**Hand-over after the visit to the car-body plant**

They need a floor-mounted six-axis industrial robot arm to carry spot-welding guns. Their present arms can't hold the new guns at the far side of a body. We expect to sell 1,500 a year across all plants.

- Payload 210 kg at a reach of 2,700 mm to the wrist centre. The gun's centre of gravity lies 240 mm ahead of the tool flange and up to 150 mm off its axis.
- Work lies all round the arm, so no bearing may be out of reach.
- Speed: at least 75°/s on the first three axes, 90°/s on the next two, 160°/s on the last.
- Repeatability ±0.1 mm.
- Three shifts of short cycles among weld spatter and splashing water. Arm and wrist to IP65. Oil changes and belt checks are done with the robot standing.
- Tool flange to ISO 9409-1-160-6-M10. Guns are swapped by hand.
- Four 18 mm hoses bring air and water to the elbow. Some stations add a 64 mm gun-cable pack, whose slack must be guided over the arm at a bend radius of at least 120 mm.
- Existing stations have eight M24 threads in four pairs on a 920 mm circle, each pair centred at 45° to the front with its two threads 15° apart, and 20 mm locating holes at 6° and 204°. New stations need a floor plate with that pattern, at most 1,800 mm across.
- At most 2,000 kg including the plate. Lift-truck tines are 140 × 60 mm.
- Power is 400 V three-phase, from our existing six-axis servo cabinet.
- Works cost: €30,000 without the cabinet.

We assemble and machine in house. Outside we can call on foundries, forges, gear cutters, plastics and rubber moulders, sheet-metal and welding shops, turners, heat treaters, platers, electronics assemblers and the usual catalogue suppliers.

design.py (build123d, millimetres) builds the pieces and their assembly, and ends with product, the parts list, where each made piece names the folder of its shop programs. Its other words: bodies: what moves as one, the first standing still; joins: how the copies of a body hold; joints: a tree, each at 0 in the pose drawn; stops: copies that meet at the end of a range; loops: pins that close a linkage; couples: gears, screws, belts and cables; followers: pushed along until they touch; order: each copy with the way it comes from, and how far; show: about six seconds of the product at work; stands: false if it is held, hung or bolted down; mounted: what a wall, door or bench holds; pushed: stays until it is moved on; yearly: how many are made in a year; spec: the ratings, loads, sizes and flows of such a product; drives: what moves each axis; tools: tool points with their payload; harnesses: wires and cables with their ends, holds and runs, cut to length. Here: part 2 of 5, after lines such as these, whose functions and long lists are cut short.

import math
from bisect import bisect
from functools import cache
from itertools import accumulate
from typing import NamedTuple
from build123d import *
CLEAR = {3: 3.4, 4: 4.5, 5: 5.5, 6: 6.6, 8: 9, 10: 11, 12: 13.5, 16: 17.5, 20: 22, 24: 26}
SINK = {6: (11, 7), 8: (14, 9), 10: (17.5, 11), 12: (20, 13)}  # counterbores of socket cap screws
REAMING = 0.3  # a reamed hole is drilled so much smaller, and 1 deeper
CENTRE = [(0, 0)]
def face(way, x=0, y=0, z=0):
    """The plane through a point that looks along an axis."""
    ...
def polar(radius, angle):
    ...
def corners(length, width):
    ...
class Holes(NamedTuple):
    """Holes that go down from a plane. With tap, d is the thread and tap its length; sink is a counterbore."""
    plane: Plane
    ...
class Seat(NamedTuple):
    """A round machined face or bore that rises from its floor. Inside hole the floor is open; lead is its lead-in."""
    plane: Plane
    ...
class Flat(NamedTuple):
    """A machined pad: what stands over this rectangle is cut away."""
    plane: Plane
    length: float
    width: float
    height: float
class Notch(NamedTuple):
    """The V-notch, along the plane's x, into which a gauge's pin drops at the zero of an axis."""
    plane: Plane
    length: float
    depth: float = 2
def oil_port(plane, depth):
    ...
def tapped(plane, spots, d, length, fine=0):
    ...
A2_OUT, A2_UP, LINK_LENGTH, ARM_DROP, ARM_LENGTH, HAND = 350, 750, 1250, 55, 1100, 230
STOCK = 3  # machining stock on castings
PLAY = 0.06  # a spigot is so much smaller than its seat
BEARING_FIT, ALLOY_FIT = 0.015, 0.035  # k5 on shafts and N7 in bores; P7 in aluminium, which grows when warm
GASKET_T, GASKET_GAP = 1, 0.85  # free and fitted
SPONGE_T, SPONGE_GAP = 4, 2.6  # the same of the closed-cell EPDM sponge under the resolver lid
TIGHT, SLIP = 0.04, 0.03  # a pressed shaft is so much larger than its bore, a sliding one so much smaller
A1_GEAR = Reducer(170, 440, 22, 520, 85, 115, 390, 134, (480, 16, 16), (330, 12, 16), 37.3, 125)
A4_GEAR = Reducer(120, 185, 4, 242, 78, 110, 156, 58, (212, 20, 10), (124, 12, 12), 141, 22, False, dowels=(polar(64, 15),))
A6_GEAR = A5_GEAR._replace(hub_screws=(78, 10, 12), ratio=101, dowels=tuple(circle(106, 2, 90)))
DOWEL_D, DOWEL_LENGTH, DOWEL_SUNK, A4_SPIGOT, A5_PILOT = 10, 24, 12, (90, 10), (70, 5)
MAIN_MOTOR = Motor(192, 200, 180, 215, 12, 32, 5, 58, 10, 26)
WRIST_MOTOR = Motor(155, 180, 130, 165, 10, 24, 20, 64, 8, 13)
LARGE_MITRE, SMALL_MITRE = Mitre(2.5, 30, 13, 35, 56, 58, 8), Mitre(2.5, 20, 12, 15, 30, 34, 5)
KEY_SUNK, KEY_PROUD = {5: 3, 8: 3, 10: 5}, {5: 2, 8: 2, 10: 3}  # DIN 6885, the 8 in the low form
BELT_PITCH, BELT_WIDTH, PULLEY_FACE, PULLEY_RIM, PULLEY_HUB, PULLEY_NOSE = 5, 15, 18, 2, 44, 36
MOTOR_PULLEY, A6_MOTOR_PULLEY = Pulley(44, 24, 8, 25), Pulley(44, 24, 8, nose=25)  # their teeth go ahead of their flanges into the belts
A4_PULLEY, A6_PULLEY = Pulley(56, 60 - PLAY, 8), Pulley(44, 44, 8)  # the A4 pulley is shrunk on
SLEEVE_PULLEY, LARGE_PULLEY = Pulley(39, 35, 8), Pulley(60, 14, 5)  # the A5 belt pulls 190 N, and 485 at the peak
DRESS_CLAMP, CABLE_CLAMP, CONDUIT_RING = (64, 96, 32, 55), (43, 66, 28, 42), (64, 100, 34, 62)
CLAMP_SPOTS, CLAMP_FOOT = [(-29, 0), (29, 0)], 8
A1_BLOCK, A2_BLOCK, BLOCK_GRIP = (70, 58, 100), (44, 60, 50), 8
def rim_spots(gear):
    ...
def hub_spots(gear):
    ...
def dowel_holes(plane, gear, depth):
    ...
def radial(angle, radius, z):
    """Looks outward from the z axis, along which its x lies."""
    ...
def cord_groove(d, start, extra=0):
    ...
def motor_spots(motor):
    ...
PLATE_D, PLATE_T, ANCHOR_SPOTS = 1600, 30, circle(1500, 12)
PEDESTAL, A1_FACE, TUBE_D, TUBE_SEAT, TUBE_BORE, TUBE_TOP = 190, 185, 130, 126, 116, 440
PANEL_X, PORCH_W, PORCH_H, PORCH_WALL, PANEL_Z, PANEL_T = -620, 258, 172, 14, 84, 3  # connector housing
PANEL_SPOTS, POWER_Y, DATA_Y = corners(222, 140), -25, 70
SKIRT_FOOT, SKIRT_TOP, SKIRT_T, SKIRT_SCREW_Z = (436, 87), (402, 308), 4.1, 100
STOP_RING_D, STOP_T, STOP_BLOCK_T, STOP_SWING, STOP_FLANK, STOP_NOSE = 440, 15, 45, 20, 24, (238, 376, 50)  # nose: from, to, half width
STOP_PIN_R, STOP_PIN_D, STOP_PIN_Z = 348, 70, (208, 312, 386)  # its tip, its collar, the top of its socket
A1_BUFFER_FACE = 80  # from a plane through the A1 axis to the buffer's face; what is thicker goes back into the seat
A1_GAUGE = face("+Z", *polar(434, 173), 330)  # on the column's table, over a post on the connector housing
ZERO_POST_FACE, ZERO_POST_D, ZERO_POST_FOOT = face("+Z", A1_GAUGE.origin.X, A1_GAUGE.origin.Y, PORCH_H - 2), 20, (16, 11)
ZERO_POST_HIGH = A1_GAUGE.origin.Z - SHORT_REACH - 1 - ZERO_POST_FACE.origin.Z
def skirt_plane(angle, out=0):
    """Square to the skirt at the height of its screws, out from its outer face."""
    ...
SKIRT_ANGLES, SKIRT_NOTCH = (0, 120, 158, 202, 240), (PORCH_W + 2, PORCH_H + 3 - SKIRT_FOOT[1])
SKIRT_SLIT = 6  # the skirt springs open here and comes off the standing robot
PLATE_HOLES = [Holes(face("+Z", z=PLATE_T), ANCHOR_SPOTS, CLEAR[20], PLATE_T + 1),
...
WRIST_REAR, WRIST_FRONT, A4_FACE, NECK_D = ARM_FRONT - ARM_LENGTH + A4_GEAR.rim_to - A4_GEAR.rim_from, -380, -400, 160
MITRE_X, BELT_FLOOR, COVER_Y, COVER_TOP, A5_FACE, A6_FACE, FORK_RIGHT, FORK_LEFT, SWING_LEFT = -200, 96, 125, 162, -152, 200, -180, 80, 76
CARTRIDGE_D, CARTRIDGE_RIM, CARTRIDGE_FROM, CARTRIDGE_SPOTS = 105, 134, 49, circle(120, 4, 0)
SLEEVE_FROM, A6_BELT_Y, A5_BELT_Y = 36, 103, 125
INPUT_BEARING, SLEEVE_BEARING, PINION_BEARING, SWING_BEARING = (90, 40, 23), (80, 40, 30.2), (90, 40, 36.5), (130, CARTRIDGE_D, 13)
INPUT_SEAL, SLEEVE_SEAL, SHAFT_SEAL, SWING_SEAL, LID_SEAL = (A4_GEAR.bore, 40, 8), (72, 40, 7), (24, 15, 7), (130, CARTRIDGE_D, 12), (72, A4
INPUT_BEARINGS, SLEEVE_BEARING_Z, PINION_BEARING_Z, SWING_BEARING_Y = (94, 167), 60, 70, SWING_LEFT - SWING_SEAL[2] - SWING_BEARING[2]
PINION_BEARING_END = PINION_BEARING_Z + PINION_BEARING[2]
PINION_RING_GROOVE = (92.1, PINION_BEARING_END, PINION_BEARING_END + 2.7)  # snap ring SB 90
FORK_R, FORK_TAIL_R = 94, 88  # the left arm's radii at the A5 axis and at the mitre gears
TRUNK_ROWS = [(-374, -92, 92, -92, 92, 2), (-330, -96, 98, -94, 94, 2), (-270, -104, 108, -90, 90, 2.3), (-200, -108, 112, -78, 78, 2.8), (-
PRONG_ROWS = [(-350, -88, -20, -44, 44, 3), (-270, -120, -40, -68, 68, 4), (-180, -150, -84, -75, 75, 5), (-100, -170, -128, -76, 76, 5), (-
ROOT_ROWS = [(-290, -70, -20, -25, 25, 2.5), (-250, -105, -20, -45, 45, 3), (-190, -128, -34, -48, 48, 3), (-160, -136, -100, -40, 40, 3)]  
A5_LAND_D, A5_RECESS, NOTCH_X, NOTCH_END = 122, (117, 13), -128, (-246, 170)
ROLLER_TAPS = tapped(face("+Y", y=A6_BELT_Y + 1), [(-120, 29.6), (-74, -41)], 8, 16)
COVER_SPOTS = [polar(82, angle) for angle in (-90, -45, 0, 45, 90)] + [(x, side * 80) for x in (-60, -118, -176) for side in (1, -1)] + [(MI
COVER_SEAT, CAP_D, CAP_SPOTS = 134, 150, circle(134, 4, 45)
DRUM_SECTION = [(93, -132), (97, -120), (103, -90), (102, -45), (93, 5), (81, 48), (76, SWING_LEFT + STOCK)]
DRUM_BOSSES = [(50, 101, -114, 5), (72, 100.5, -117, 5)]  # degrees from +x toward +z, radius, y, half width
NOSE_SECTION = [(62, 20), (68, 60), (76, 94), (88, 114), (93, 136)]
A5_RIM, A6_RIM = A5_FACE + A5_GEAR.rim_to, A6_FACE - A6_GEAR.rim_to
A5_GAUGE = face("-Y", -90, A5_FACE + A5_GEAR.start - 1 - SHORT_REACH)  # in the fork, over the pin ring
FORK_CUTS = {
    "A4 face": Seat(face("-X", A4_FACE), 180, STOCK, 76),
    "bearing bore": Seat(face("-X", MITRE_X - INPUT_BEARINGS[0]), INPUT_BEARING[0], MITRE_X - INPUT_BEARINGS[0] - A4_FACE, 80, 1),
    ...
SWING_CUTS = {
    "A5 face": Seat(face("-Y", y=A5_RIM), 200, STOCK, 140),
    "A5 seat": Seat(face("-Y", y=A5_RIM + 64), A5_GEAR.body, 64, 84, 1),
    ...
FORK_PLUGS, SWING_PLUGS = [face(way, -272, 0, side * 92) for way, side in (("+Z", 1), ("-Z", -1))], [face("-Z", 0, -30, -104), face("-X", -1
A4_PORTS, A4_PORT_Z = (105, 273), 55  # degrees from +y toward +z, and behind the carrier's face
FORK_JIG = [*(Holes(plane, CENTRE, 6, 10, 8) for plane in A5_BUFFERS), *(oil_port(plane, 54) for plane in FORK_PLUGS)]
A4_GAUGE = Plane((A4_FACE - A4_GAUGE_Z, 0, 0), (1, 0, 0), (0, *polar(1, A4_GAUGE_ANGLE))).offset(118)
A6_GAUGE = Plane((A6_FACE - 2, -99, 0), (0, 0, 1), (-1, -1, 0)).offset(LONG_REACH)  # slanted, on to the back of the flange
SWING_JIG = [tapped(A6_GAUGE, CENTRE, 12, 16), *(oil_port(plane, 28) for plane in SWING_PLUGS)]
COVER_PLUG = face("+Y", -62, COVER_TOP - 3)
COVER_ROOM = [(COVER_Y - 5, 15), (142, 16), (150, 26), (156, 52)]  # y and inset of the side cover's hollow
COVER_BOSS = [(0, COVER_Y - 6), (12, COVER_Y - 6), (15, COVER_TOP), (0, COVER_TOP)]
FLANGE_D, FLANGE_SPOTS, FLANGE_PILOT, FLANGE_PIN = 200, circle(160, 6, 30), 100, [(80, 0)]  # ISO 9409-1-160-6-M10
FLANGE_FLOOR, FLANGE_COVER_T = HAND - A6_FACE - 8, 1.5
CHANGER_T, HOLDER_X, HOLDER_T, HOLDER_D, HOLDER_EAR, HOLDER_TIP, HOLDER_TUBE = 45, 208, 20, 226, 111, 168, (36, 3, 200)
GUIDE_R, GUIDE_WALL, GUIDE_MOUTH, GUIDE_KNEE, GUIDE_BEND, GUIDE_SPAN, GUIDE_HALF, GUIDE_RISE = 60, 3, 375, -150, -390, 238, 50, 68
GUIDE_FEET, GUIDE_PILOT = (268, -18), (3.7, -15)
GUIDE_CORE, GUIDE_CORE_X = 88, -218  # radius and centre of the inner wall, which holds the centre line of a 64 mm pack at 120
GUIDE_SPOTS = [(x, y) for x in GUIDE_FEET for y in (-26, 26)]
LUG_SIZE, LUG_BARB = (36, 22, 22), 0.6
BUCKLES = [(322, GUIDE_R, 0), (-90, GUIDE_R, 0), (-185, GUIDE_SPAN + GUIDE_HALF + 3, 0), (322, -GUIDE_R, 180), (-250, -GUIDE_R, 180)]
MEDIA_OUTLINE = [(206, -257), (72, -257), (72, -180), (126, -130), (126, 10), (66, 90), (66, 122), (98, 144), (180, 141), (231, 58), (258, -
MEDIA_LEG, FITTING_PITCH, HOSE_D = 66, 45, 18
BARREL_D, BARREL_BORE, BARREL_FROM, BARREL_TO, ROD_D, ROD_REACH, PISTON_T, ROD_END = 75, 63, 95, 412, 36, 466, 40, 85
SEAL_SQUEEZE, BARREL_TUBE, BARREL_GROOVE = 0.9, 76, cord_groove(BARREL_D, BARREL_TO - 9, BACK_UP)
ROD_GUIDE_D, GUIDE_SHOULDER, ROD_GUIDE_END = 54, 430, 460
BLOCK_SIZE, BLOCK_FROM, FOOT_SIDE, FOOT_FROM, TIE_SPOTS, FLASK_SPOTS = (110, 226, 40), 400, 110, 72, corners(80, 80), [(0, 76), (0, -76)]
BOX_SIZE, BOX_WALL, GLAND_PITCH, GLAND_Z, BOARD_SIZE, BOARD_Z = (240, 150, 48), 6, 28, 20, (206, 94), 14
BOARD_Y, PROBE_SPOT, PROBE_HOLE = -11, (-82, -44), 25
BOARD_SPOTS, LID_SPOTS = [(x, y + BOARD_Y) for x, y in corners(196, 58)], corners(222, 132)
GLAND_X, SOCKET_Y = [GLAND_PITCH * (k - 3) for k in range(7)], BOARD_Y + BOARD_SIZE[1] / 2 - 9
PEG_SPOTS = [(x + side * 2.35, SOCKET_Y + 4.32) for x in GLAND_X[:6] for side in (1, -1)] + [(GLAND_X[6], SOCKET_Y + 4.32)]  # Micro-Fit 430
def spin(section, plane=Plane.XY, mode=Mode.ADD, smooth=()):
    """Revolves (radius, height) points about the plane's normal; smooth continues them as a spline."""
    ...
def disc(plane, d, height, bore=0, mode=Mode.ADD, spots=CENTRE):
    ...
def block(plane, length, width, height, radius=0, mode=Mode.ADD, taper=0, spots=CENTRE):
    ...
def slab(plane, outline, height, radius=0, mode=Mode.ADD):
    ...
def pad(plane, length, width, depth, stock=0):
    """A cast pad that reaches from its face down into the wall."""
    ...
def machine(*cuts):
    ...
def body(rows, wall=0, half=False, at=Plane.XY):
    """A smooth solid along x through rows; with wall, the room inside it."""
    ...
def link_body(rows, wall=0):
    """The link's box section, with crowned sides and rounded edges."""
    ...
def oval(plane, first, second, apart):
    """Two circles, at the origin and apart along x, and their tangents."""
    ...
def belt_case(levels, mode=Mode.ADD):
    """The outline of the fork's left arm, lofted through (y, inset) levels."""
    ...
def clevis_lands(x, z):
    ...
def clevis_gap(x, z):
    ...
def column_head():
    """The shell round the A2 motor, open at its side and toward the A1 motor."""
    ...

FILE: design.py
@cache
def cast_column():
    with BuildPart() as column:
        add(column_head())
        # Pads for the motor, the fork pockets, clamps and brackets
        block(face("+Z", A1_MOTOR_X, 0, 330), 196, 196, A1_MOTOR_Z + STOCK - 330, 20)
        for side in (1, -1):
            block(face("+Z", POCKET_PAD_X, side * (POCKET_PAD + STOCK - 16), 322), 236, 32, 134, 6)
            block(face("+Z", POCKET_PAD_X, side * 298, 322), 16, 60, 120, spots=[(-50, 0), (50, 0)])
        for plane in (*TABLE_CLAMPS, SUPPLY_FACE):
            pad(plane, 84, 30, 28)
        pad(NECK_CLAMP, 84, 30, 72)
        pad(BOX_FACE, 296, 50, 30, STOCK)
        disc(A1_GAUGE, 32, -14)
        spin([(0, STOP_PIN_Z[1] - 2), (48, STOP_PIN_Z[1] - 2), (54, 324), (49, STOP_PIN_Z[2]), (0, STOP_PIN_Z[2])], face("+Z", STOP_PIN_R))
        # Horn of the counterbalancer: two cheeks and a web
        horn = [(PIVOT_X - 56, PIVOT_Z + 54), (PIVOT_X - 85, 540), (-310, 320), (0, 320), (0, 390), (PIVOT_X + 103, 503), (PIVOT_X + 55, 583), (PIVOT_X + 54, PIVOT_Z + 54)]
        for y in (BALANCER_Y - CLEVIS_W / 2, BALANCER_Y + CLEVIS_W / 2 + 30):
            slab(face("-Y", y=y), horn, 30, 24)
        slab(face("-Y", y=BALANCER_Y + 40), [(PIVOT_X - 20, 560), (-270, 325), (-240, 325), (PIVOT_X + 8, 560)], 80)
        disc(face("-Y", PIVOT_X, CHEEK_Y + 10, PIVOT_Z), 88, 10 + STOCK)
        clevis_lands(PIVOT_X, PIVOT_Z)
        # Reducer room under the table
        spin([(0, 280), (217, 280), (217, 297), (214, 390), (202, 402), (0, 402)], mode=Mode.SUBTRACT)
        spin(TABLE_SECTION)
        pad(MAST_FACE, 84, 44, 12, STOCK)
        disc(A1_PLUG, 36, -12)
        disc(face("+Z", STOP_PIN_R, 0, 290), STOP_PIN_D - 2 * STOCK, 100, mode=Mode.SUBTRACT)
        disc(face("+Z", A1_MOTOR_X, 0, 424), 150, 60, mode=Mode.SUBTRACT)
        disc(face("+Z", A1_MOTOR_X, 0, 380), 72, 60, mode=Mode.SUBTRACT)
        # Shoulder wall with its lip round the reducer
        spin([(38, A2_FACE - STOCK), (157, A2_FACE - STOCK), (157, A2_FACE - 6), (176, A2_FACE - 6), (186, 36), (220, 36), (228, 28), (229, LIP_Y),
              (LIP_R, LIP_Y), (LIP_R, 54), (176, 56), (166, A2_MOTOR_Y + STOCK), (38, A2_MOTOR_Y + STOCK)], shoulder("+Y", 0))
        spin([(0, 0), (40, 0), (44, -4), (48, -22), (0, -22)], CROWN_BOSS)
        spin([(0, 0), (17, 0), (20, -3), (23, -40), (0, -40)], BROW_BOSS)
        block(GAUGE_PAD.offset(STOCK), *GAUGE_HOLDER[1:], -16)
        # Lifting boss and side bosses
        spin([(0, 0), (22, 0), (25, -3), (27, -70), (10, -120), (0, -120)], EYE_BOSS)
        for x, z, d in SIDE_BOSSES:
            spin([(0, 262), (d / 2 + 4, 262), (d / 2, SIDE_BOSS_Y - 3), (d / 2 - 3, SIDE_BOSS_Y), (0, SIDE_BOSS_Y)], face("+Y", x, 0, z))
        # Abutment of the A2 buffers, tied to the lip and standing on a web
        upper, lower = ([(at.X, at.Z) for at in (seat.origin + seat.x_dir * u for u in (-22, 28))] for seat in A2_BUFFERS)
        slab(face("-Y", y=A2_STOP_Y + A2_BLOCK[1] / 2), [*upper, *lower[::-1]], A2_BLOCK[1])
        block(spoke(sum(A2_STOPS) / 2, 255, A2_STOP_Y, A2_OUT, A2_UP), 34, 44, HEAD_Y + 4 - A2_STOP_Y)
        slab(face("-Y", y=A2_STOP_Y + 18), [upper[1], (80, 600), (80, 410), (214, 410), (205, 480), lower[1]], 36)
    return column.part


def make_column():
    with BuildPart() as column:
        add(cast_column())
        clevis_gap(PIVOT_X, PIVOT_Z)
        block(GAUGE_PAD, GAUGE_HOLDER[1] + 2, GAUGE_HOLDER[2] + 2, 2 * STOCK, mode=Mode.SUBTRACT)
        machine(*COLUMN_CUTS.values(), *COLUMN_JIG)
    return column.part


@cache
def link_room():
    """The hollow of the link, open at its lower end."""
    with BuildPart() as room:
        add(link_body(LINK_ROWS, LINK_WALL))
        disc(face("-Y", y=-100), 440, 80, mode=Mode.SUBTRACT)
        block(face("-Y", -CRANK - 22, BALANCER_Y + CLEVIS_W / 2 + LINK_WALL, 10), 220, 354, CLEVIS_W + 2 * LINK_WALL, 52, Mode.SUBTRACT)
        disc(face("-Y", -CRANK, -100), 100, 300, mode=Mode.SUBTRACT)
        disc(HOLLOW_FACE.offset(HOLLOW_WIDTH + LINK_WALL), HOLLOW_D + 2 * LINK_WALL, -200, mode=Mode.SUBTRACT)
        disc(face("-Y", 0, -150, LINK_LENGTH), 2 * ELBOW_R - 16, 260, mode=Mode.SUBTRACT)
    return room.part


@cache
def cast_link_arm():
    with BuildPart() as link:
        add(link_body(LINK_ROWS))
        slab(face("+X", -250), LINK_MOUTH, 500, mode=Mode.SUBTRACT)
        spin(HUB_SECTION, face("+Y"))
        for y, half, top in HUB_BLEND:
            with BuildSketch(face("+Y", 0, y, (top - 120) / 2)):
                Ellipse(half, (top + 120) / 2)
        loft()
        elbow = face("+Y", z=LINK_LENGTH)
        spin([(0, A3_FACE + STOCK), (127, A3_FACE + STOCK), (127, A3_FACE + 6), (148, A3_FACE + 6), (ELBOW_R, -200), (ELBOW_R, -305), (ELBOW_R - 12, -332), (0, -332)], elbow)
        # Crank lug of the counterbalancer
        spin([(0, -150), (58, -150), (58, -318), (48, -330), (0, -330)], face("+Y", -CRANK))
        for angle, side in zip(HUB_LUGS, (1, -1)):
            slab(spoke(angle, 0, A2_STOP_Y - A2_BLOCK[1] / 2), [(195, 0), (276, 0), (273, 30 * side), (195, 84 * side)], A2_BLOCK[1], 3)
        slab(A2_NOTCH.offset(STOCK), [(-46, -20), (12, -13), (12, 13), (-46, 20)], -22, 4)
        # Stop boss, zeroing boss and rib under the elbow
        block(face("+Y", 0, -226, LINK_LENGTH - A3_STOP_R), 104, 58, 98, 22, taper=3)
        block(face("+Y", 24, -224, 960), 84, 34, 96, 15, taper=2)
        slab(face("+X", -8), [(-222, 950), (-178, 950), (-196, 885), (-222, 872)], 16, 6)
        for plane in (*LINK_CLAMPS, EXIT_CLAMP):
            pad(plane, 84, 36, 34, STOCK)
        for spot in LINK_BOSSES.spots:
            spin([(0, -26), (20, -26), (15, 0), (0, 0)], Plane(LINK_BOSSES.plane.location * Pos(*spot)))
        add(link_room(), mode=Mode.SUBTRACT)
        # Reducer room, screw recess, slot of the rod eye, hollow for the balancer, cable exit, core hole
        spin([(0, 0), (182, 0), (182, A2_RIM - 27), (188, A2_RIM - 31), (188, -134), (170, -146), (0, -152)], face("+Y"), Mode.SUBTRACT)
        spin([(0, ELBOW_WEB - STOCK), (120, ELBOW_WEB - STOCK), (128, -234), (134, -380), (0, -380)], elbow, Mode.SUBTRACT)
        block(face("-Y", -CRANK - 22, BALANCER_Y + CLEVIS_W / 2, 10), 196, 330, CLEVIS_W, 40, Mode.SUBTRACT)
        disc(HOLLOW_FACE, HOLLOW_D, HOLLOW_WIDTH, mode=Mode.SUBTRACT)
        clevis_lands(-CRANK, 0)
        block(face("-Y", EXIT_CLAMP.origin.X, -350, EXIT_Z), 76, 190, 80, 36, Mode.SUBTRACT)
        disc(face("+Y", -45, -240, 805), 46, 60, mode=Mode.SUBTRACT)
    return link.part


def make_link_arm():
    with BuildPart() as link:
        add(cast_link_arm())
        clevis_gap(-CRANK, 0)
        machine(*LINK_CUTS.values(), *LINK_JIG)
    return link.part


@cache
def arm_room():
    """Belt room, shaft tunnel and tube of the arm, between the cups of the A3 reducer and motor."""
    with BuildPart() as room:
        add(body(ARM_ROWS, ARM_WALL, at=Plane.XZ))
        block(along_arm("+X", ARM_REAR + 17), 400, 700, 545 - ARM_REAR - 17, mode=Mode.INTERSECT)
        disc(face("-Y", y=A3_FLOOR + 12), 350, 100, mode=Mode.SUBTRACT)
        disc(face("-Y", y=-73), 90, 40, mode=Mode.SUBTRACT, spots=A3_BUFFERS[:1])  # pad behind the lower buffer
        disc(face("+Y", y=A3_MOTOR_Y - A3_SEAT_T), 280, 100, mode=Mode.SUBTRACT)
        disc(face("+Y", y=A3_MOTOR_Y - A3_BOSS_T), A3_BOSS_D, A3_BOSS_T, mode=Mode.SUBTRACT, spots=motor_spots(MAIN_MOTOR))
        block(along_arm("+X", BULKHEAD), 300, 130, 24, mode=Mode.SUBTRACT)
        disc(RETAINER_TAPS.plane, RETAINER_FACE_D - 2, STOCK, mode=Mode.SUBTRACT, spots=RETAINER_TAPS.spots)
        disc(along_arm("+X", BULKHEAD - 5), 86, 34)
    return room.part


@cache
def cast_arm_housing():
    with BuildPart() as arm:
        add(body(ARM_ROWS, at=Plane.XZ))
        spin([(0, 520), (112, 520), (121, 548), (121, ARM_FRONT + STOCK), (0, ARM_FRONT + STOCK)], along_arm("+X", 0))
        spin([(0, A3_RIM - STOCK), (186, A3_RIM - STOCK), (188, -74), (160, -30), (0, -30)], face("+Y"))
        spin([(0, 40), (146, 40), (140, 98), (135, 103), (0, 103)], face("+Y"))
        for x, z in A3_BUFFERS:
            spin([(0, A3_RIM - STOCK), (22, A3_RIM - STOCK), (25, -78), (0, -78)], face("+Y", x, 0, z))
        slab(face("+Y", y=A3_RIM + STOCK), [polar(radius, -angle) for radius, angle in STOP_LEDGE], STOP_LEDGE_T)
        # Bosses of the hose guide, lugs of the media plate and the gauge, pads
        for x, y in POST_SPOTS:
            spin([(0, 0), (16, 0), (21, -(84 if x > 0 else 40)), (0, -(84 if x > 0 else 40))], Plane(GUIDE_FACE.location * Pos(x, y)))
        slab(MEDIA_FACE, [(90, 30), (166, 12), (166, -122), (90, -140)], -24, 10)
        slab(A3_GAUGE, [(-50, -105), (70, -105), (62, -10), (18, 26), (-26, 22)], -20, 14)
        block(face("+Y", 30, -112, -198), 100, 40, 70, 14)
        spin([(0, STOCK), (57, STOCK), (62, -28), (0, -28)], CORE_FACE)
        disc(CORE_FACE.offset(5), CORE_CAP[0] - 2 * STOCK, -40, mode=Mode.SUBTRACT)
        pad(BAR_FACE, 34, 76, 24)
        pad(REAR_CLAMP, 84, 30, 22, STOCK)
        for plane in BELT_WINDOWS:
            pad(plane, *HATCH, 16, STOCK)
            block(plane.offset(5), *WINDOW, -32, 12, Mode.SUBTRACT)
        add(arm_room(), mode=Mode.SUBTRACT)
        # Cored openings
        spin([(0, -130), (152, -130), (152, A3_FLOOR - STOCK), (29, A3_FLOOR - STOCK), (29, 0), (38, 0), (38, A3_MOTOR_Y + STOCK), (126, A3_MOTOR_Y + STOCK), (129, 120), (0, 120)], face("+Y"), Mode.SUBTRACT)
        disc(along_arm("+X", 530), 176, 80, mode=Mode.SUBTRACT)
        disc(along_arm("+X", ARM_REAR - 10), 124, 30, mode=Mode.SUBTRACT, spots=[(0, z) for z in WRIST_MOTORS.values()])
    return arm.part


def make_arm_housing():
    with BuildPart() as arm:
        add(cast_arm_housing())
        machine(*ARM_CUTS.values(), *ARM_JIG)
    return arm.part


WRIST_BODY_SECTION = [(120, 0), (121, 1), (121, 70), (118, 76), (118, 96), (116, 98), (90.5, 98), (90, 97.5), (90, 84), (84, 84), (84, 78), (92.5, 78), (92.5, 1), (93.5, 0)]
WRIST_BODY_HOLES = Holes(face("+Z", z=WRIST_FRONT - WRIST_REAR), rim_spots(A4_GEAR), CLEAR[10], WRIST_FRONT - WRIST_REAR + 1)
WRIST_BODY_GAUGE = Plane(face("+X", WRIST_REAR).location.inverse() * A4_GAUGE.location)
WRIST_BODY_CUTS = {"gauge flat": Flat(Plane(WRIST_BODY_GAUGE.location * Pos(-8, 0)), 56, 70, 3), "gauge": tapped(WRIST_BODY_GAUGE, CENTRE, 12, 13)._replace(depth=28)}
WRIST_BODY_PORTS = [oil_port(radial(angle, 121, A4_FACE - A4_PORT_Z - WRIST_REAR), 31) for angle in A4_PORTS]


def make_wrist_body():
    with BuildPart() as ring:
        spin(WRIST_BODY_SECTION)
        machine(WRIST_BODY_HOLES, *WRIST_BODY_CUTS.values(), *WRIST_BODY_PORTS)
    return ring.part

@cache
def cast_fork():
    with BuildPart() as fork:
        add(body(TRUNK_ROWS))
        add(body(PRONG_ROWS))
        belt_case([(52, 44), (FORK_LEFT, 21), (90, 8), (100, 2), (112, 0), (COVER_Y + STOCK, 0)])
        # Room for the swing housing at both ends of its travel
        x, z = NOTCH_END
        slab(face("-Y", y=FORK_LEFT), [(120, z), (x, z), (NOTCH_X, 0), (x, -z), (120, -z)], FORK_LEFT + 84, 30, Mode.SUBTRACT)
        spin([(0, A5_FACE - 2), (98, A5_FACE - 2), (104, -128), (112, -100), (112, 0), (0, 0)], face("+Y"), Mode.SUBTRACT)
        spin([(0, A5_FACE + STOCK), (58, A5_FACE + STOCK), (60, A5_FACE - 1), (84, A5_FACE - 1), (84, -172), (76, FORK_RIGHT - STOCK), (0, FORK_RIGHT - STOCK)], face("+Y"))
        disc(face("+X", A4_FACE - STOCK), NECK_D + 2 * STOCK, 34)
        for boss in (A5_GAUGE.offset(STOCK), *FORK_PLUGS):
            spin([(0, 0), (14, 0), (20, -16), (0, -16)], boss)
        # Belt room, gear room and bores
        belt_case([(BELT_FLOOR + STOCK, 19), (COVER_Y + 10, 18)], Mode.SUBTRACT)
        disc(face("+X", A4_FACE - 10), 84, MITRE_X - A4_FACE + 10, mode=Mode.SUBTRACT)
        spin([(0, -60), (36, -60), (46, -46), (46, 44), (49.5, 48), (49.5, 110), (0, 110)], face("+Y", MITRE_X), Mode.SUBTRACT)
        disc(face("+Y", y=60), 99, 50, mode=Mode.SUBTRACT)
        add(body(ROOT_ROWS), mode=Mode.SUBTRACT)
        for spot in ROLLER_TAPS.spots:
            spin([(0, -8), (14.5, -8), (13, STOCK), (0, STOCK)], Plane(ROLLER_TAPS.plane.location * Pos(*spot)))
    return fork.part


def make_fork():
    with BuildPart() as fork:
        add(cast_fork())
        disc(face("+X", A4_FACE - 5), NECK_D + 40, 29, NECK_D, Mode.SUBTRACT)
        disc(face("+Y", y=A5_FACE), A5_LAND_D, 8, mode=Mode.SUBTRACT)
        machine(*FORK_CUTS.values(), *FORK_JIG)
    return fork.part


@cache
def cast_swing_housing():
    with BuildPart() as swing:
        spin([(0, DRUM_SECTION[-1][1]), (0, DRUM_SECTION[0][1])], Plane((0, 0, 0), (-1, 0, 0), (0, 1, 0)), smooth=DRUM_SECTION)
        spin([(93, A6_RIM + STOCK), (0, A6_RIM + STOCK), (0, NOSE_SECTION[0][1])], face("+X"), smooth=NOSE_SECTION)
        slab(face("+Z", z=70), [(128, -26), (174, -34), (174, 34), (128, 26)], 24, 10)
        for boss in SWING_PLUGS:
            spin([(0, 0), (14, 0), (26, -14), (0, -14)], boss)
        for angle, radius, y, half in DRUM_BOSSES:
            at = spoke(angle, radius, y)
            spin([(0, 0), (half, 0), (half + 5, -5), (0, -8)], Plane(at.origin, at.z_dir, at.x_dir))
        spin([(0, 0), (13, 0), (13, -12), (0, -12)], A6_GAUGE)
        slab(A6_GAUGE, [(11, 0), (11, 50), (-11, 50), (-11, 0)], -12)
        spin([(0, -140), (72, -140), (72, -108), (86, -96), (87, -80), (72, -74), (72, A5_RIM + 61), (46, A5_RIM + 61), (46, -56), (78, -55), (86, -46), (78, 5), (69, 34), (61, 42), (61, 90), (0, 90)],
             Plane((0, 0, 0), (-1, 0, 0), (0, 1, 0)), Mode.SUBTRACT)
        disc(face("+X", PINION_BEARING_Z - 7), 118, 30)
        spin([(0, 0), (41, 0), (41, A6_RIM - 61), (72, A6_RIM - 61), (72, 190), (0, 190)], face("+X"), Mode.SUBTRACT)
    return swing.part


def make_swing_housing():
    with BuildPart() as swing:
        add(cast_swing_housing())
        machine(*SWING_CUTS.values(), *SWING_JIG)
        d, start, end = PINION_RING_GROOVE
        disc(face("+X", start), d, end - start, mode=Mode.SUBTRACT)
    return swing.part


COVER_CUTS = {"joint face": Flat(face("-Y", -97, COVER_Y), 410, 210, STOCK),
              "screws": Holes(face("+Y", y=COVER_TOP), COVER_SPOTS, CLEAR[6], COVER_TOP - COVER_Y + 1, sink=(SINK[6][0], COVER_TOP - COVER_SEAT)),
              "plug face": Seat(COVER_PLUG, 28, 3),
              "plug": tapped(COVER_PLUG, CENTRE, 16, 17, 1.5)}


def side_cover_room():
    """The hollow of the cover, with a boss behind each screw's scallop."""
    with BuildPart() as room:
        belt_case(COVER_ROOM)
        for spot in COVER_SPOTS:
            spin(COVER_BOSS, Plane(face("+Y").location * Pos(*spot)), Mode.SUBTRACT)
    return room.part


@cache
def cast_side_cover():
    with BuildPart() as cover:
        belt_case([(COVER_Y - STOCK, -0.2), (134, 1), (144, 6), (153, 16), (159, 30), (COVER_TOP, 50)])
        add(side_cover_room(), mode=Mode.SUBTRACT)
        spin([(0, -1), (19, -1), (17, -13), (0, -13)], COVER_PLUG)
        # Scallops of the screws, open to the rim
        for x, y in COVER_SPOTS:
            outward = math.degrees(math.atan2(y, x - min(0, max(MITRE_X, x))))
            block(Plane(face("+Y", y=COVER_SEAT + 1).location * Pos(x, y) * Rot(0, 0, outward) * Pos(8, 0)), 31, 15, 30, 7, Mode.SUBTRACT, -4)
    return cover.part


def make_side_cover():
    with BuildPart() as cover:
        add(cast_side_cover())
        machine(*COVER_CUTS.values())
    return cover.part


def guide_form(inset):
    """The upper half of the hose guide: tube, U-shaped housing and return mouth."""
    r, half, past = GUIDE_R - inset, GUIDE_HALF - inset, 5 * bool(inset)
    with BuildPart() as form:
        with BuildSketch() as plan:
            with Locations((GUIDE_BEND, GUIDE_SPAN / 2)):
                Circle(GUIDE_SPAN / 2 + half + 3)
                Rectangle(GUIDE_KNEE - inset - GUIDE_BEND, GUIDE_SPAN + 2 * half + 6, align=(Align.MIN, Align.CENTER))
        extrude(amount=half, taper=2)
        fillet([edge for edge in form.edges().group_by(Axis.Z)[-1] if edge.center().X < GUIDE_KNEE - 30], half - 8)
        spin([(0, GUIDE_BEND - 20 + inset), (r - 24, GUIDE_BEND - 18 + inset), (r, GUIDE_BEND + 50), (r, GUIDE_MOUTH + past - 2), (0, GUIDE_MOUTH + past - 2)], Plane((0, 0, 0), (0, 0, -1), (1, 0, 0)))
        disc(Plane((GUIDE_KNEE - 30, GUIDE_SPAN, 0), (0, 0, -1), (1, 0, 0)), 2 * half - 8, 56 + past)
        # Feet across the tube, the spine between them, lugs of the clips, beads of the two mouths
        block(face("+Z", z=36), 36 - 2 * inset, 78 - 2 * inset, GUIDE_RISE - 36 - inset, 5 - inset, taper=3, spots=[(x, 0) for x in GUIDE_FEET])
        block(face("+Z", 60, 0, 45), 420, 26 - 2 * inset, r + 1.5 - 45, 4, taper=3)
        block(Plane.XY, *(size - 2 * inset for size in LUG_SIZE[:2]), LUG_SIZE[2] - inset, 5 - inset, taper=2, spots=[spot[:2] for spot in BUCKLES])
        for x, y, mouth in ((GUIDE_MOUTH, 0, r), (GUIDE_KNEE + 28, GUIDE_SPAN, half - 4)):
            spin([(0, inset - 24), (mouth - 1, inset - 24), (mouth + 5, inset - 20), (mouth + 5, -4 - inset), (mouth - 1, -inset), (0, -inset)], Plane((x, y, 0), (0, 0, -1), (1, 0, 0)))
        block(Plane.XY, 2000, 2000, -100, mode=Mode.SUBTRACT)
    return form.part


@cache
def guide_outside():
    with BuildPart() as shell:
        add(guide_form(0))
        with BuildSketch():  # the lip of the seam
            with Locations((GUIDE_BEND, GUIDE_SPAN / 2 - 3.5)):
                Circle(GUIDE_SPAN / 2 + GUIDE_R + 4.5)
                Rectangle(GUIDE_KNEE + 6 - GUIDE_BEND, GUIDE_SPAN + 2 * GUIDE_R + 9, align=(Align.MIN, Align.CENTER))
            with Locations((GUIDE_KNEE, 0)):
                Rectangle(GUIDE_MOUTH - 26 - GUIDE_KNEE, 2 * GUIDE_R + 16, align=(Align.MIN, Align.CENTER))
        extrude(amount=3)
        block(face("+Z", z=LUG_SIZE[2]), 20, 2.6, LUG_BARB, taper=30, spots=[(x, y + polar(8.6, turn)[0]) for x, y, turn in BUCKLES])
    return shell.part


def guide_core():
    """The round inner wall of the room; it runs up into the roof and forward into the front wall."""
    r, top = GUIDE_CORE, GUIDE_HALF - 1
    with BuildPart() as core:
        spin([(r - GUIDE_WALL, 0), (r, 0), (r + 0.6, top), (r - GUIDE_WALL - 0.6, top)], face("+Z", GUIDE_CORE_X, GUIDE_SPAN / 2))
        block(face("+X", GUIDE_KNEE - 2.3, GUIDE_SPAN / 2), 200, 200, 50, mode=Mode.SUBTRACT)
    return core.part


def make_guide_lid():
    with BuildPart() as lid:
        add(guide_outside())
        add(guide_form(GUIDE_WALL), mode=Mode.SUBTRACT)
        add(guide_core())
    return lid.part


def guide_bosses(mode=Mode.ADD):
    for x, y in GUIDE_SPOTS:
        spin([(0, -1), (5.6, -1), (5.1, -20), (0, -20)], face("+Z", x, y, GUIDE_RISE), mode)


def guide_pilots(mode):
    d, depth = GUIDE_PILOT
    for x, y in GUIDE_SPOTS:
        spin([(0, 0), (d / 2 + 0.1, 0), (d / 2 - 0.15, depth), (0, depth)], face("+Z", x, y, GUIDE_RISE), mode)


def make_guide_tray():
    with BuildPart() as tray:
        add(make_guide_lid())
        guide_bosses()
        guide_pilots(Mode.SUBTRACT)
        mirror(about=Plane.XY, mode=Mode.REPLACE)
    return tray.part


def make_base_skirt():
    (r0, z0), (r1, z1) = SKIRT_FOOT, SKIRT_TOP
    with BuildPart() as skirt:
        spin([(r0, z0), (r1, z1), (r1 - SKIRT_T, z1), (r0 - SKIRT_T, z0)])
        block(face("-X", -350, 0, z0), SKIRT_NOTCH[0], 2 * SKIRT_NOTCH[1], 120, 5, Mode.SUBTRACT)
        block(face("-X", -350, 0, z0), SKIRT_SLIT, 2 * z1, 120, mode=Mode.SUBTRACT)
        machine(*(Holes(skirt_plane(angle), CENTRE, CLEAR[6], 8) for angle in SKIRT_ANGLES))
    return skirt.part


# ---- Plates and sheet metal; laser-cut edges are drawn square and broken before painting

def make_floor_plate():
    with BuildPart() as plate:
        disc(Plane.XY, PLATE_D, PLATE_T)
        machine(*PLATE_HOLES)
    return plate.part


def pierce(*patterns):
    """Cuts (spots, diameter) patterns into the sketch that is being drawn."""
    for spots, d in patterns:
        with Locations(*spots):
            Circle(d / 2, mode=Mode.SUBTRACT)


POWER_SPOTS, POWER_WINDOW, DATA_THREAD = [(POWER_Y + u, v) for u, v in corners(130, 32)], (112, 36), 25  # size 24B bulkhead housing


def make_connector_panel():
    with BuildPart() as panel:
        with BuildSketch():
            RectangleRounded(PORCH_W - 16, 160, 8)
            pierce((PANEL_SPOTS, CLEAR[6]), (POWER_SPOTS, CLEAR[4]), ([(DATA_Y, 0)], DATA_THREAD + 0.5))
            with Locations((POWER_Y, 0)):
                RectangleRounded(*POWER_WINDOW, 3, mode=Mode.SUBTRACT)
        extrude(amount=PANEL_T)
    return panel.part


def stop_nose():
    """Its slanted flanks lie flat on the buffers at the ends of its swing."""
    start, end, half = STOP_NOSE
    slope, back = math.tan(math.radians(STOP_FLANK)), A1_BUFFER_FACE / math.cos(math.radians(STOP_FLANK))
    side = [(-start, start * slope - back), (-(half + back) / slope, half), (-end, half)]
    return side + [(x, -y) for x, y in side[::-1]]


def make_trailing_stop():
    with BuildPart() as stop:
        with BuildSketch():
            Circle(STOP_RING_D / 2)
            Polygon((-200, 56), *stop_nose(), (-200, -56), align=None)
            pierce((CENTRE, A1_GEAR.hub + 1))
        extrude(amount=STOP_T)
    return stop.part


def make_stop_block():
    with BuildPart() as stop:
        slab(Plane.XY, stop_nose(), STOP_BLOCK_T)
    return stop.part


def make_shoulder_band():
    with BuildPart() as band:
        with BuildSketch(Plane((A2_OUT, 0, A2_UP), (0, 1, 0), band_plane(BAND_ANGLES[0] - 90).z_dir)):
            with Locations((BAND_Y[0], LIP_R)):
                Rectangle(BAND_Y[1] - BAND_Y[0], BAND_T, align=Align.MIN)
        revolve(axis=Axis((A2_OUT, 0, A2_UP), (0, -1, 0)), revolution_arc=BAND_ANGLES[1] - BAND_ANGLES[0])
        machine(*(Holes(band_plane(angle, BAND_T), CENTRE, CLEAR[6], 6) for angle in BAND_SCREWS))
    return band.part


def make_fork_pocket():
    length, width, height = POCKET_SIZE
    with BuildPart() as pocket:
        block(face("+X", -length / 2), width, height, length, 2 * POCKET_WALL)
        block(face("+X", -length / 2), width - 2 * POCKET_WALL, height - 2 * POCKET_WALL, length, POCKET_WALL, Mode.SUBTRACT)
    return pocket.part


def make_pocket_plate():
    with BuildPart() as plate:
        with BuildSketch():
            with Locations((0, -50)):
                RectangleRounded(230, POCKET_PLATE_TOP - POCKET_PAD_Z + 50, 10, align=(Align.CENTER, Align.MIN))
            pierce((POCKET_SPOTS, CLEAR[16]))
        extrude(amount=POCKET_PLATE_T)
    return plate.part


def strip(path, width, t=BRACKET_T, plane=Plane.YZ):
    """A bent strip round its middle line; every bend has an inner radius of one thickness."""
    with BuildSketch(plane) as side:
        with BuildLine():
            FilletPolyline(*path, radius=1.5 * t)
        trace(line_width=t)
    return extrude(side.sketch, width / 2, both=True)


MAST_BACK, MAST_HIGH = -MAST_FACE.origin.Y - CABLE_CLAMP[3], MAST_TOP - DECK
MAST_PATH = [(-20, BRACKET_T / 2), (38, BRACKET_T / 2), (MAST_BACK - BRACKET_T / 2, MAST_HIGH - 70), (MAST_BACK - BRACKET_T / 2, MAST_HIGH + 45)]
MAST_HOLES = [Holes(face("+Z", z=BRACKET_T), MAST_SPOTS, CLEAR[8], 5), Holes(Plane((0, MAST_BACK, MAST_HIGH), (0, 0, 1), (0, 1, 0)), CLAMP_SPOTS, CLEAR[8], 5)]
SUPPLY_PATH, SUPPLY_WALL = [(15, BRACKET_T / 2), (-34, BRACKET_T / 2), (-34, 112)], face("-Y", 0, -34 - BRACKET_T / 2, 66)
SUPPLY_HOLES = [Holes(face("+Z", z=BRACKET_T), CLAMP_SPOTS, CLEAR[8], 5), Holes(SUPPLY_WALL, corners(40, 40), 17, 5)]
MAST_W, SUPPLY_W = 70, 84


def make_cable_mast():
    with BuildPart() as mast:
        strip(MAST_PATH, MAST_W)
        machine(*MAST_HOLES)
    return mast.part


def make_supply_bracket():
    with BuildPart() as bracket:
        strip(SUPPLY_PATH, SUPPLY_W)
        machine(*SUPPLY_HOLES)
    return bracket.part


MEDIA_EDGE = Vector(*MEDIA_OUTLINE[0]) - Vector(*MEDIA_OUTLINE[-1])
MEDIA_FOLD = Plane(Vector(*MEDIA_OUTLINE[-1]) + MEDIA_EDGE / 2, MEDIA_EDGE, (0, 0, 1)).location  # x along the fold, y outward
MEDIA_WALL = Plane(MEDIA_FOLD * face("-Y", 0, MEDIA_T, 42).location)
FITTING_SPOTS, JUNCTION_SPOTS = [(FITTING_PITCH * (k - 1.5), 0) for k in range(4)], [(102, -188), (102, -240)]


def make_media_plate():
    with BuildPart() as plate:
        slab(Plane.XY, MEDIA_OUTLINE, MEDIA_T)
        strip([(-1, MEDIA_T / 2), (1.5 * MEDIA_T, MEDIA_T / 2), (1.5 * MEDIA_T, MEDIA_LEG)], MEDIA_EDGE.length - 4, MEDIA_T, Plane(MEDIA_FOLD * Plane.YZ.location))
        top = face("+Z", z=MEDIA_T)
        machine(Holes(top, MEDIA_SPOTS, CLEAR[8], 5), Holes(top, JUNCTION_SPOTS, CLEAR[6], 5), Holes(MEDIA_WALL, FITTING_SPOTS, 17, 5))
    return plate.part


# Seats on the hose bar: the two hose rings, then the clamp of the motor conduit
BAR_SEATS = [Plane((x, y, BAR_T), (0, 1, 0), (0, 0, 1)) for x, y in ((0, -193), (0, -98), (-98, -170))]


def make_hose_bar():
    with BuildPart() as bar:
        slab(Plane.XY, [(20, 38), (-20, 38), (-20, -110), (-118, -124), (-118, -214), (-20, -238), (20, -238)], BAR_T, 8)
        machine(Holes(face("+Z", z=BAR_T), BAR_SPOTS, CLEAR[8], 7), *(Holes(seat, CLAMP_SPOTS, CLEAR[8], 7) for seat in BAR_SEATS))
    return bar.part


def make_guide_plate():
    with BuildPart() as plate:
        with BuildSketch():
            with Locations((GUIDE_MOUTH - 5, 0)):
                RectangleRounded(570, 104, 6, align=(Align.MAX, Align.CENTER))
            pierce((POST_SPOTS, CLEAR[10]), (GUIDE_SPOTS, 5.5))
        extrude(amount=GUIDE_PLATE_T)
    return plate.part


def make_fork_cap():
    with BuildPart() as cap:
        with BuildSketch():
            Circle(CAP_D / 2)
            pierce((CAP_SPOTS, CLEAR[6]))
        extrude(amount=PANEL_T)
    return cap.part


def hatch(thickness, window=False):
    with BuildPart() as plate:
        with BuildSketch():
            RectangleRounded(*HATCH, HATCH[1] / 3)
            pierce((HATCH_SPOTS, CLEAR[5]))
            if window:
                RectangleRounded(*WINDOW, 12, mode=Mode.SUBTRACT)
        extrude(amount=thickness)
    return plate.part


def make_belt_hatch():
    """Behind it a belt is led on to its pulley and its tension is measured"""
    return hatch(PANEL_T)


def make_hatch_gasket():
    return hatch(GASKET_T, True)


def make_gauge_holder():
    high, width, length = GAUGE_HOLDER
    with BuildPart() as holder:
        block(Plane.XY, width, length, high)
        machine(*GAUGE_HOLDER_CUTS.values())
    return holder.part


HOLDER_JAW, HOLDER_GAP = 34, 1
HOLDER_SCREWS = [(side * HOLDER_EAR, 0) for side in (1, -1)]
HOLDER_TAPS = Holes(face("-X", HOLDER_GAP, 0, HOLDER_T / 2), HOLDER_SCREWS, 10, 28, 24)
HOLDER_HOLES = Holes(face("-X", -HOLDER_JAW - 20, 0, HOLDER_T / 2), HOLDER_SCREWS, CLEAR[10], HOLDER_JAW + 20, sink=(SINK[10][0], 20))


def make_holder_arm():
    with BuildPart() as arm:
        with BuildSketch():
            Circle(HOLDER_D / 2)
            RectangleRounded(44, 2 * HOLDER_EAR + 22, 4)
            Polygon((60, 76), (60, -76), (88, -76), (HOLDER_TIP, -21), (HOLDER_TIP, 21), (88, 76), align=None)
            with Locations((HOLDER_TIP, 0)):
                Rectangle(40, 22)  # tenon in the tube
            pierce((CENTRE, FLANGE_D))
            split(bisect_by=Plane.YZ.offset(HOLDER_GAP))
        extrude(amount=HOLDER_T)
        machine(HOLDER_TAPS)
    return arm.part


def make_holder_cap():
    with BuildPart() as cap:
        with BuildSketch():
            Circle(HOLDER_D / 2)
            RectangleRounded(2 * HOLDER_JAW, 2 * HOLDER_EAR + 22, 2)
            pierce((CENTRE, FLANGE_D))
            split(bisect_by=Plane.YZ.offset(-HOLDER_GAP), keep=Keep.BOTTOM)
        extrude(amount=HOLDER_T)
        machine(HOLDER_HOLES)
    return cap.part


def make_holder_tube():
    d, wall, length = HOLDER_TUBE
    return ring(d, d - 2 * wall, length)


# ---- Resolver box

BOX_TOP, BOX_RIM = face("+Y", 0, BOX_SIZE[1] / 2, GLAND_Z), face("+Z", z=BOX_SIZE[2])
BOX_BOTTOM = face("-Y", 0, -BOX_SIZE[1] / 2, BOX_SIZE[2] / 2)
BOX_EAR, LID_T, BOARD_T = 10, 3, 1.6
BOX_CUTS = {"rim": Flat(BOX_RIM, 310, 180, 2),
            "lid screws": tapped(BOX_RIM, LID_SPOTS, 5, 12),
            **{f"board seat {k + 1}": Seat(face("+Z", *spot, BOARD_Z), 14, 2) for k, spot in enumerate(BOARD_SPOTS)},
            "board screws": tapped(face("+Z", z=BOARD_Z), BOARD_SPOTS, 3, 8),
            "gland face": Flat(BOX_TOP, 260, 80, STOCK),
            "glands": tapped(BOX_TOP, [(x, 0) for x in GLAND_X], 16, 11, 1.5),
            "foot": Flat(BOX_BOTTOM, 320, 70, STOCK),
            "foot screws": Holes(BOX_BOTTOM, BOX_FEET, CLEAR[8], BOX_EAR + 2)}


@cache
def cast_resolver_box():
    length, width, height = BOX_SIZE
    with BuildPart() as box:
        rim = face("-Z", z=height + 2)
        block(rim, length, width + 2 * STOCK, height + 2, 10, taper=1.5)
        block(face("-Z", 0, (BOX_EAR - STOCK - width) / 2, height + 2), 292, BOX_EAR + STOCK, height - 4, 2)
        block(rim, length - 2 * BOX_WALL, width - 2 * BOX_WALL, height - 3, 6, Mode.SUBTRACT, 1.5)
        for x, y in LID_SPOTS:
            spin([(0, 3), (7.5, 3), (6, height + 2), (0, height + 2)], face("+Z", x, y))
        for x, y in BOARD_SPOTS:
            spin([(0, 3), (4.5, 3), (3.7, BOARD_Z + 2), (0, BOARD_Z + 2)], face("+Z", x, y))
    return box.part


def make_resolver_box():
    with BuildPart() as box:
        add(cast_resolver_box())
        machine(*BOX_CUTS.values())
    return box.part


def make_resolver_lid():
    with BuildPart() as lid:
        with BuildSketch():
            RectangleRounded(BOX_SIZE[0], BOX_SIZE[1] - 1, 9)
            pierce((LID_SPOTS, CLEAR[5]), ([PROBE_SPOT], PROBE_HOLE))
        extrude(amount=LID_T)
    return lid.part


def make_resolver_board():
    with BuildPart() as board:
        with BuildSketch():
            with Locations((0, BOARD_Y)):
                Rectangle(*BOARD_SIZE)
            pierce((BOARD_SPOTS, 3.2), (PEG_SPOTS, 3))
        extrude(amount=BOARD_T)
    return board.part


# ---- Die-cut pieces

def make_cover_gasket():
    with BuildPart() as gasket:
        for inset, mode in ((0.5, Mode.ADD), (19, Mode.SUBTRACT)):
            extrude(oval(Plane.XY, FORK_R - inset, FORK_TAIL_R - inset, MITRE_X), GASKET_T, dir=(0, 0, 1), mode=mode)
        disc(Plane.XY, CLEAR[6], GASKET_T, mode=Mode.SUBTRACT, spots=COVER_SPOTS)
    return gasket.part


def make_cap_gasket():
    with BuildPart() as gasket:
        disc(Plane.XY, CAP_D, GASKET_T, A5_RECESS[0] + 1)
        disc(Plane.XY, CLEAR[6], GASKET_T, mode=Mode.SUBTRACT, spots=CAP_SPOTS)
    return gasket.part


def make_lid_gasket():
    with BuildSketch() as window:
        Rectangle(BOX_SIZE[0] - 2 * BOX_WALL, BOX_SIZE[1] - 2 * BOX_WALL - 2)
        chamfer(window.vertices(), 17)
    with BuildPart() as gasket:
        block(Plane.XY, BOX_SIZE[0], BOX_SIZE[1] - 1, SPONGE_T, 9)
        extrude(window.sketch, SPONGE_T, mode=Mode.SUBTRACT)
        disc(Plane.XY, CLEAR[5], SPONGE_T, mode=Mode.SUBTRACT, spots=LID_SPOTS)
    return gasket.part


def make_flange_cover():
    return ring(FLANGE_PILOT - 1, 0, FLANGE_COVER_T)


# ---- Turned pieces along z; sections are (radius, z), key seats (z, diameter, width, length) on +x

def stepped(steps, bore=0, edge=0.5):
    """The section of a shaft of (diameter, from, to) steps with chamfered ends; bore may be such steps too."""
    start, end = steps[0][1], steps[-1][2]
    outside = [(d / 2, z) for d, *span in steps for z in span]
    inside = [(d / 2, z) for d, *span in (bore if isinstance(bore, list) else [(bore, start, end)]) for z in span]

    def broken(points, way):
        (r0, z0), (r1, z1) = points[0], points[-1]
        return [(r0 + way * edge, z0), (r0, z0 + edge), *points[1:-1], (r1, z1 - edge), (r1 + way * edge, z1)] if r0 else points
    return broken(outside, -1) + broken(inside, 1)[::-1]


class Shaft(NamedTuple):
    section: list
    seats: tuple = ()
    slots: tuple = ()  # open slots through the wall: (z of the round end's centre, z of the mouth, width)
    holes: tuple = ()
    groove: tuple = ()  # for a circlip: the diameters of its mouth and its floor, from, to


def key_plane(seat):
    z, d, width, _ = seat
    return Plane((d / 2 - KEY_SUNK[width], 0, z), (0, 0, 1), (1, 0, 0))


SLOT_FLARE = (2.5, 5)  # wider on each side, and long


def shaft(sizes, *grooves):
    with BuildPart() as part:
        spin(sizes.section)
        for seat in sizes.seats:
            with BuildSketch(key_plane(seat)):
                SlotOverall(seat[3], seat[2])
            extrude(amount=10, mode=Mode.SUBTRACT)
        for end, mouth, width in sizes.slots:
            with BuildSketch(Plane((0, 0, (end + mouth) / 2), (0, 0, 1), (1, 0, 0))):
                SlotCenterToCenter(abs(mouth - end), width)
            extrude(amount=40, mode=Mode.SUBTRACT)
            if mouth > end:
                wider, long = SLOT_FLARE
                slab(Plane((0, 0, mouth), (0, 0, 1), (1, 0, 0)), [(-long, width / 2), (-long, -width / 2), (0, -width / 2 - wider), (0, width / 2 + wider)], 40, mode=Mode.SUBTRACT)
        for *both, start, end in filter(None, (sizes.groove, *grooves)):
            disc(Plane.XY.offset(start), max(both), end - start, min(both), Mode.SUBTRACT)
        if sizes.holes:
            machine(*sizes.holes)
    return part.part


SHAFT_END, THRUST_T, INPUT_END, END_GAP = A5_BELT_Y + PULLEY_RIM + PULLEY_FACE - 0.5, 2, 395, 2  # a plugged shaft ends END_GAP short of its socket's floor
INPUT_GROOVE, CROSS_GROOVE = ((14.3, z, z + 1.1) for z in (INPUT_END + THRUST_T, SLEEVE_FROM - THRUST_T - 1.1))  # DIN 471
PINION_GROOVE = (37.5, PINION_BEARING_END, PINION_BEARING_END + 1.85)  # DIN 471
CARTRIDGE_GROOVE, CARTRIDGE_CORD = (82.1, SLEEVE_BEARING_Z - 2.7, SLEEVE_BEARING_Z), cord_groove(CARTRIDGE_D, 86)  # snap ring SB 80
BELT_X = {"A6": ARM_REAR + WRIST_MOTOR.collar, "A4": ARM_REAR + WRIST_MOTOR.collar + MOTOR_PULLEY.hub}
NEEDLE_X, SLEEVE_END, SEAL_ROOM, SOCKET_FLOOR = BULKHEAD + 22, A6_BELT_Y + 20, SHAFT_SEAL[2] + 0.5, 32
END_TAP, GEAR_KEY, PINION_KEY, END_KEY = tapped(face("+Z", z=SHAFT_END), CENTRE, 5, 12), (47, 35, 8, 16), (26.5, 15, 5, 14), (A5_BELT_Y + 10, 14, 5, 14)
GEAR_SEAT, PINION_SEAT = (LARGE_MITRE.bore + TIGHT, SLEEVE_FROM, LARGE_MITRE.back), (SMALL_MITRE.bore + TIGHT, 17, SMALL_MITRE.back)
PULLEY_SEAT = (LARGE_PULLEY.bore + TIGHT / 2, A5_BELT_Y, SHAFT_END)  # the fit alone carries 90 N m, of a peak of 23
A4_TUBE = Shaft(stepped([(60 + BEARING_FIT, BELT_X["A4"], BULKHEAD + 18), (63, BULKHEAD + 18, 578)],
                        [(52.2, BELT_X["A4"], NEEDLE_X - 2), (52, NEEDLE_X, NEEDLE_X + 20), (49, NEEDLE_X + 20, 543), (50, 543, 578)], 1), [(BELT_X["A4"] + 10, 60, 8, 16)], [(558, 578, 8)])
A6_TUBE_SEATS = [(A6_PULLEY.bore + TIGHT, BELT_X["A6"] + THRUST_T, BELT_X["A6"] + 20), (45, BELT_X["A6"] + 20, NEEDLE_X + 23)]  # the raceway is hardened, ground to h5 and clear of all press fits

A6_TUBE = Shaft(stepped([*A6_TUBE_SEATS, (46, NEEDLE_X + 23, 542)], [(34, BELT_X["A6"] + THRUST_T, 503), (35, 503, 542)], 1), [(BELT_X["A6"] + 11.5, A6_PULLEY.bore, 8, 16)], [(512, 542, 8)])
A5_SOCKET, A5_NOSE = 443, (28, BELT_X["A6"], BELT_X["A6"] + THRUST_T + 1)  # the nose centres the A6 tube's thrust washer against the motor's shoulder
A5_TUBE = Shaft(stepped([A5_NOSE, (32, A5_NOSE[2], 501)], [(24, BELT_X["A6"], -152), (14, -152, A5_SOCKET - 1), (15 - REAMING, A5_SOCKET - 1, A5_SOCKET), (15, A5_SOCKET, 501)]),
                (), [(-164, BELT_X["A6"], 8), (456, 501, 5)], [Holes(radial(180, 16, -185), CENTRE, 4, 8, 6)])
INPUT_SEATS = [GEAR_SEAT, (40 + BEARING_FIT, 58, INPUT_BEARINGS[0] + INPUT_BEARING[2]), (40 + BEARING_FIT, INPUT_BEARINGS[1], 204)]
SLEEVE_SEATS = [GEAR_SEAT, (40 + BEARING_FIT, SLEEVE_BEARING_Z, A6_BELT_Y), (35 + TIGHT, A6_BELT_Y, SLEEVE_END)]
INPUT_TRACK, SLEEVE_TRACK = (INPUT_BEARINGS[1] + INPUT_BEARING[2], INPUT_SEATS[2][2] - 1), (SLEEVE_BEARING_Z + SLEEVE_BEARING[2], A6_BELT_Y - 1)  # hardened under the lip seals
PINION_SEATS = [GEAR_SEAT, (40 + BEARING_FIT, PINION_BEARING_Z, A6_FACE - A6_GEAR.length - END_GAP)]
A6_INPUT = Shaft(stepped([*INPUT_SEATS[:2], (48, INPUT_SEATS[1][2], INPUT_BEARINGS[1]), INPUT_SEATS[2], (34.9, INPUT_SEATS[2][2], INPUT_END)],
                         [(21, SLEEVE_FROM, 52), (19, 52, INPUT_END - 24), (21, INPUT_END - 24, INPUT_END - SEAL_ROOM), (SHAFT_SEAL[0], INPUT_END - SEAL_ROOM, INPUT_END)], 0.8),
                 [GEAR_KEY, (378, 35, 8, 25)])
A5_INPUT = Shaft(stepped([PINION_SEAT, (15, SMALL_MITRE.back, ARM_LENGTH + MITRE_X - A5_SOCKET - END_GAP)], edge=1.5), [PINION_KEY, (424, 15, 5, 40)], groove=(15, *INPUT_GROOVE))
BEVEL_SLEEVE = Shaft(stepped([GEAR_SEAT, (48, 58, SLEEVE_BEARING_Z), *SLEEVE_SEATS[1:]], [(21, SLEEVE_FROM, SLEEVE_END - SEAL_ROOM), (SHAFT_SEAL[0], SLEEVE_END - SEAL_ROOM, SLEEVE_END)]),
                     [GEAR_KEY, (A6_BELT_Y + 10, 35, 8, 16)])
SIDE_SHAFT = Shaft(stepped([PINION_SEAT, (15, SMALL_MITRE.back, A5_BELT_Y), PULLEY_SEAT]), [PINION_KEY, END_KEY], (), [END_TAP])
CROSS_SHAFT = Shaft(stepped([(15, A5_FACE + SOCKET_FLOOR + END_GAP, A5_BELT_Y), PULLEY_SEAT]), [(-91, 15, 5, 40), END_KEY], (), [END_TAP], (15, *CROSS_GROOVE))
PINION_SHAFT = Shaft(stepped([GEAR_SEAT, (48, 58, PINION_BEARING_Z), PINION_SEATS[1], (15 - SLIP, PINION_SEATS[1][2], A6_FACE - SOCKET_FLOOR - END_GAP)]), [GEAR_KEY, (141, 15, 5, 40)],
                     groove=(41, *PINION_GROOVE))
CARTRIDGE_TOP, CARTRIDGE_FLOOR = BELT_FLOOR + 6, SLEEVE_BEARING_Z + SLEEVE_BEARING[2]
CARTRIDGE = Shaft(stepped([(CARTRIDGE_D - SLIP, CARTRIDGE_FROM, BELT_FLOOR), (CARTRIDGE_RIM, BELT_FLOOR, CARTRIDGE_TOP)],
                          [(SLEEVE_BEARING[0] - BEARING_FIT, CARTRIDGE_FROM, CARTRIDGE_FLOOR), (68, CARTRIDGE_FLOOR, CARTRIDGE_TOP - SEAL_ROOM), (SLEEVE_SEAL[0], CARTRIDGE_TOP - SEAL_ROOM, CARTRIDGE_TOP)], 1),
                  holes=[Holes(face("+Z", z=CARTRIDGE_TOP), CARTRIDGE_SPOTS, CLEAR[6], 7)], groove=(79, *CARTRIDGE_GROOVE))
SPACER = Shaft(stepped([(89.8, INPUT_SEATS[1][2], INPUT_BEARINGS[1])], 80))
REDUCER_LID = Shaft(stepped([(A4_GEAR.hub + 2 + 2 * TIGHT, -11, 0), (170, 0, 4)], [(64, -11, -8), (LID_SEAL[0], -8, 4)]))
CENTRING_PLUG = Shaft(stepped([(76, 0, A5_RECESS[1] + 0.5), (A5_PILOT[0] - SLIP, A5_RECESS[1] + 0.5, A5_FACE - FORK_RIGHT + A5_PILOT[1])]), holes=[tapped(face("-Z"), CENTRE, 8, 14)])
GUARD_TUBE = Shaft(stepped([(TUBE_SEAT + 0.08, 160, A1_FACE), (TUBE_D, A1_FACE, TUBE_TOP)], TUBE_BORE, 1))
STOP_PIN = Shaft(stepped([(STOP_PIN_D, STOP_PIN_Z[0], STOP_PIN_Z[1] - 8), (STOP_PIN_D + 6, STOP_PIN_Z[1] - 8, STOP_PIN_Z[1]), (STOP_PIN_D + 2 * TIGHT, *STOP_PIN_Z[1:])], edge=1.5))
ZERO_POST = Shaft(stepped([(ZERO_POST_FOOT[0] + TIGHT, -ZERO_POST_FOOT[1], 0), (ZERO_POST_D, 0, ZERO_POST_HIGH)]), holes=[Notch(face("+Z", z=ZERO_POST_HIGH), 10)])
GUIDE_POST = Shaft(stepped([(POST_D, 0, POST_HIGH)], CLEAR[10]))
TOOL_FLANGE = Shaft(stepped([(A6_GEAR.bore - PLAY, -4, 0), (FLANGE_D, 0, HAND - A6_FACE)], [(20, -4, FLANGE_FLOOR), (FLANGE_PILOT, FLANGE_FLOOR, HAND - A6_FACE)], 1),
                    holes=[Holes(face("+Z", z=FLANGE_FLOOR), hub_spots(A6_GEAR), CLEAR[12], 23, sink=SINK[12]), tapped(face("+Z", z=HAND - A6_FACE), FLANGE_SPOTS, 10, 19),
                           Holes(face("+Z", z=HAND - A6_FACE), FLANGE_PIN, 10, 33, reamed=True), dowel_holes(face("-Z"), A6_GEAR, DOWEL_SUNK + 3), Notch(face("-Z", -FLANGE_D / 2), 16)])
PIVOT_PIN = Shaft(stepped([(PIN_D - SLIP, -PIN_LENGTH, 0), (80, 0, 8)], edge=1), holes=[Holes(face("+Z", z=8), PIN_SCREWS, CLEAR[8], 9)])
BARREL = Shaft(stepped([(BARREL_D - PLAY, BARREL_FROM, BARREL_FROM + 6), (BARREL_TUBE, BARREL_FROM + 6, BLOCK_FROM - 1), (BARREL_D - PLAY, BLOCK_FROM - 1, BARREL_TO)], BARREL_BORE, 1),
               groove=(BARREL_D, *BARREL_GROOVE))
ROD_GUIDE = Shaft(stepped([(44, BARREL_TO, GUIDE_SHOULDER - 6), (ROD_GUIDE_D + 6, GUIDE_SHOULDER - 6, GUIDE_SHOULDER), (ROD_GUIDE_D + TIGHT, GUIDE_SHOULDER, BLOCK_FROM + BLOCK_SIZE[2]),
                           (ROD_GUIDE_D - 2, BLOCK_FROM + BLOCK_SIZE[2], ROD_GUIDE_END)], ROD_D))
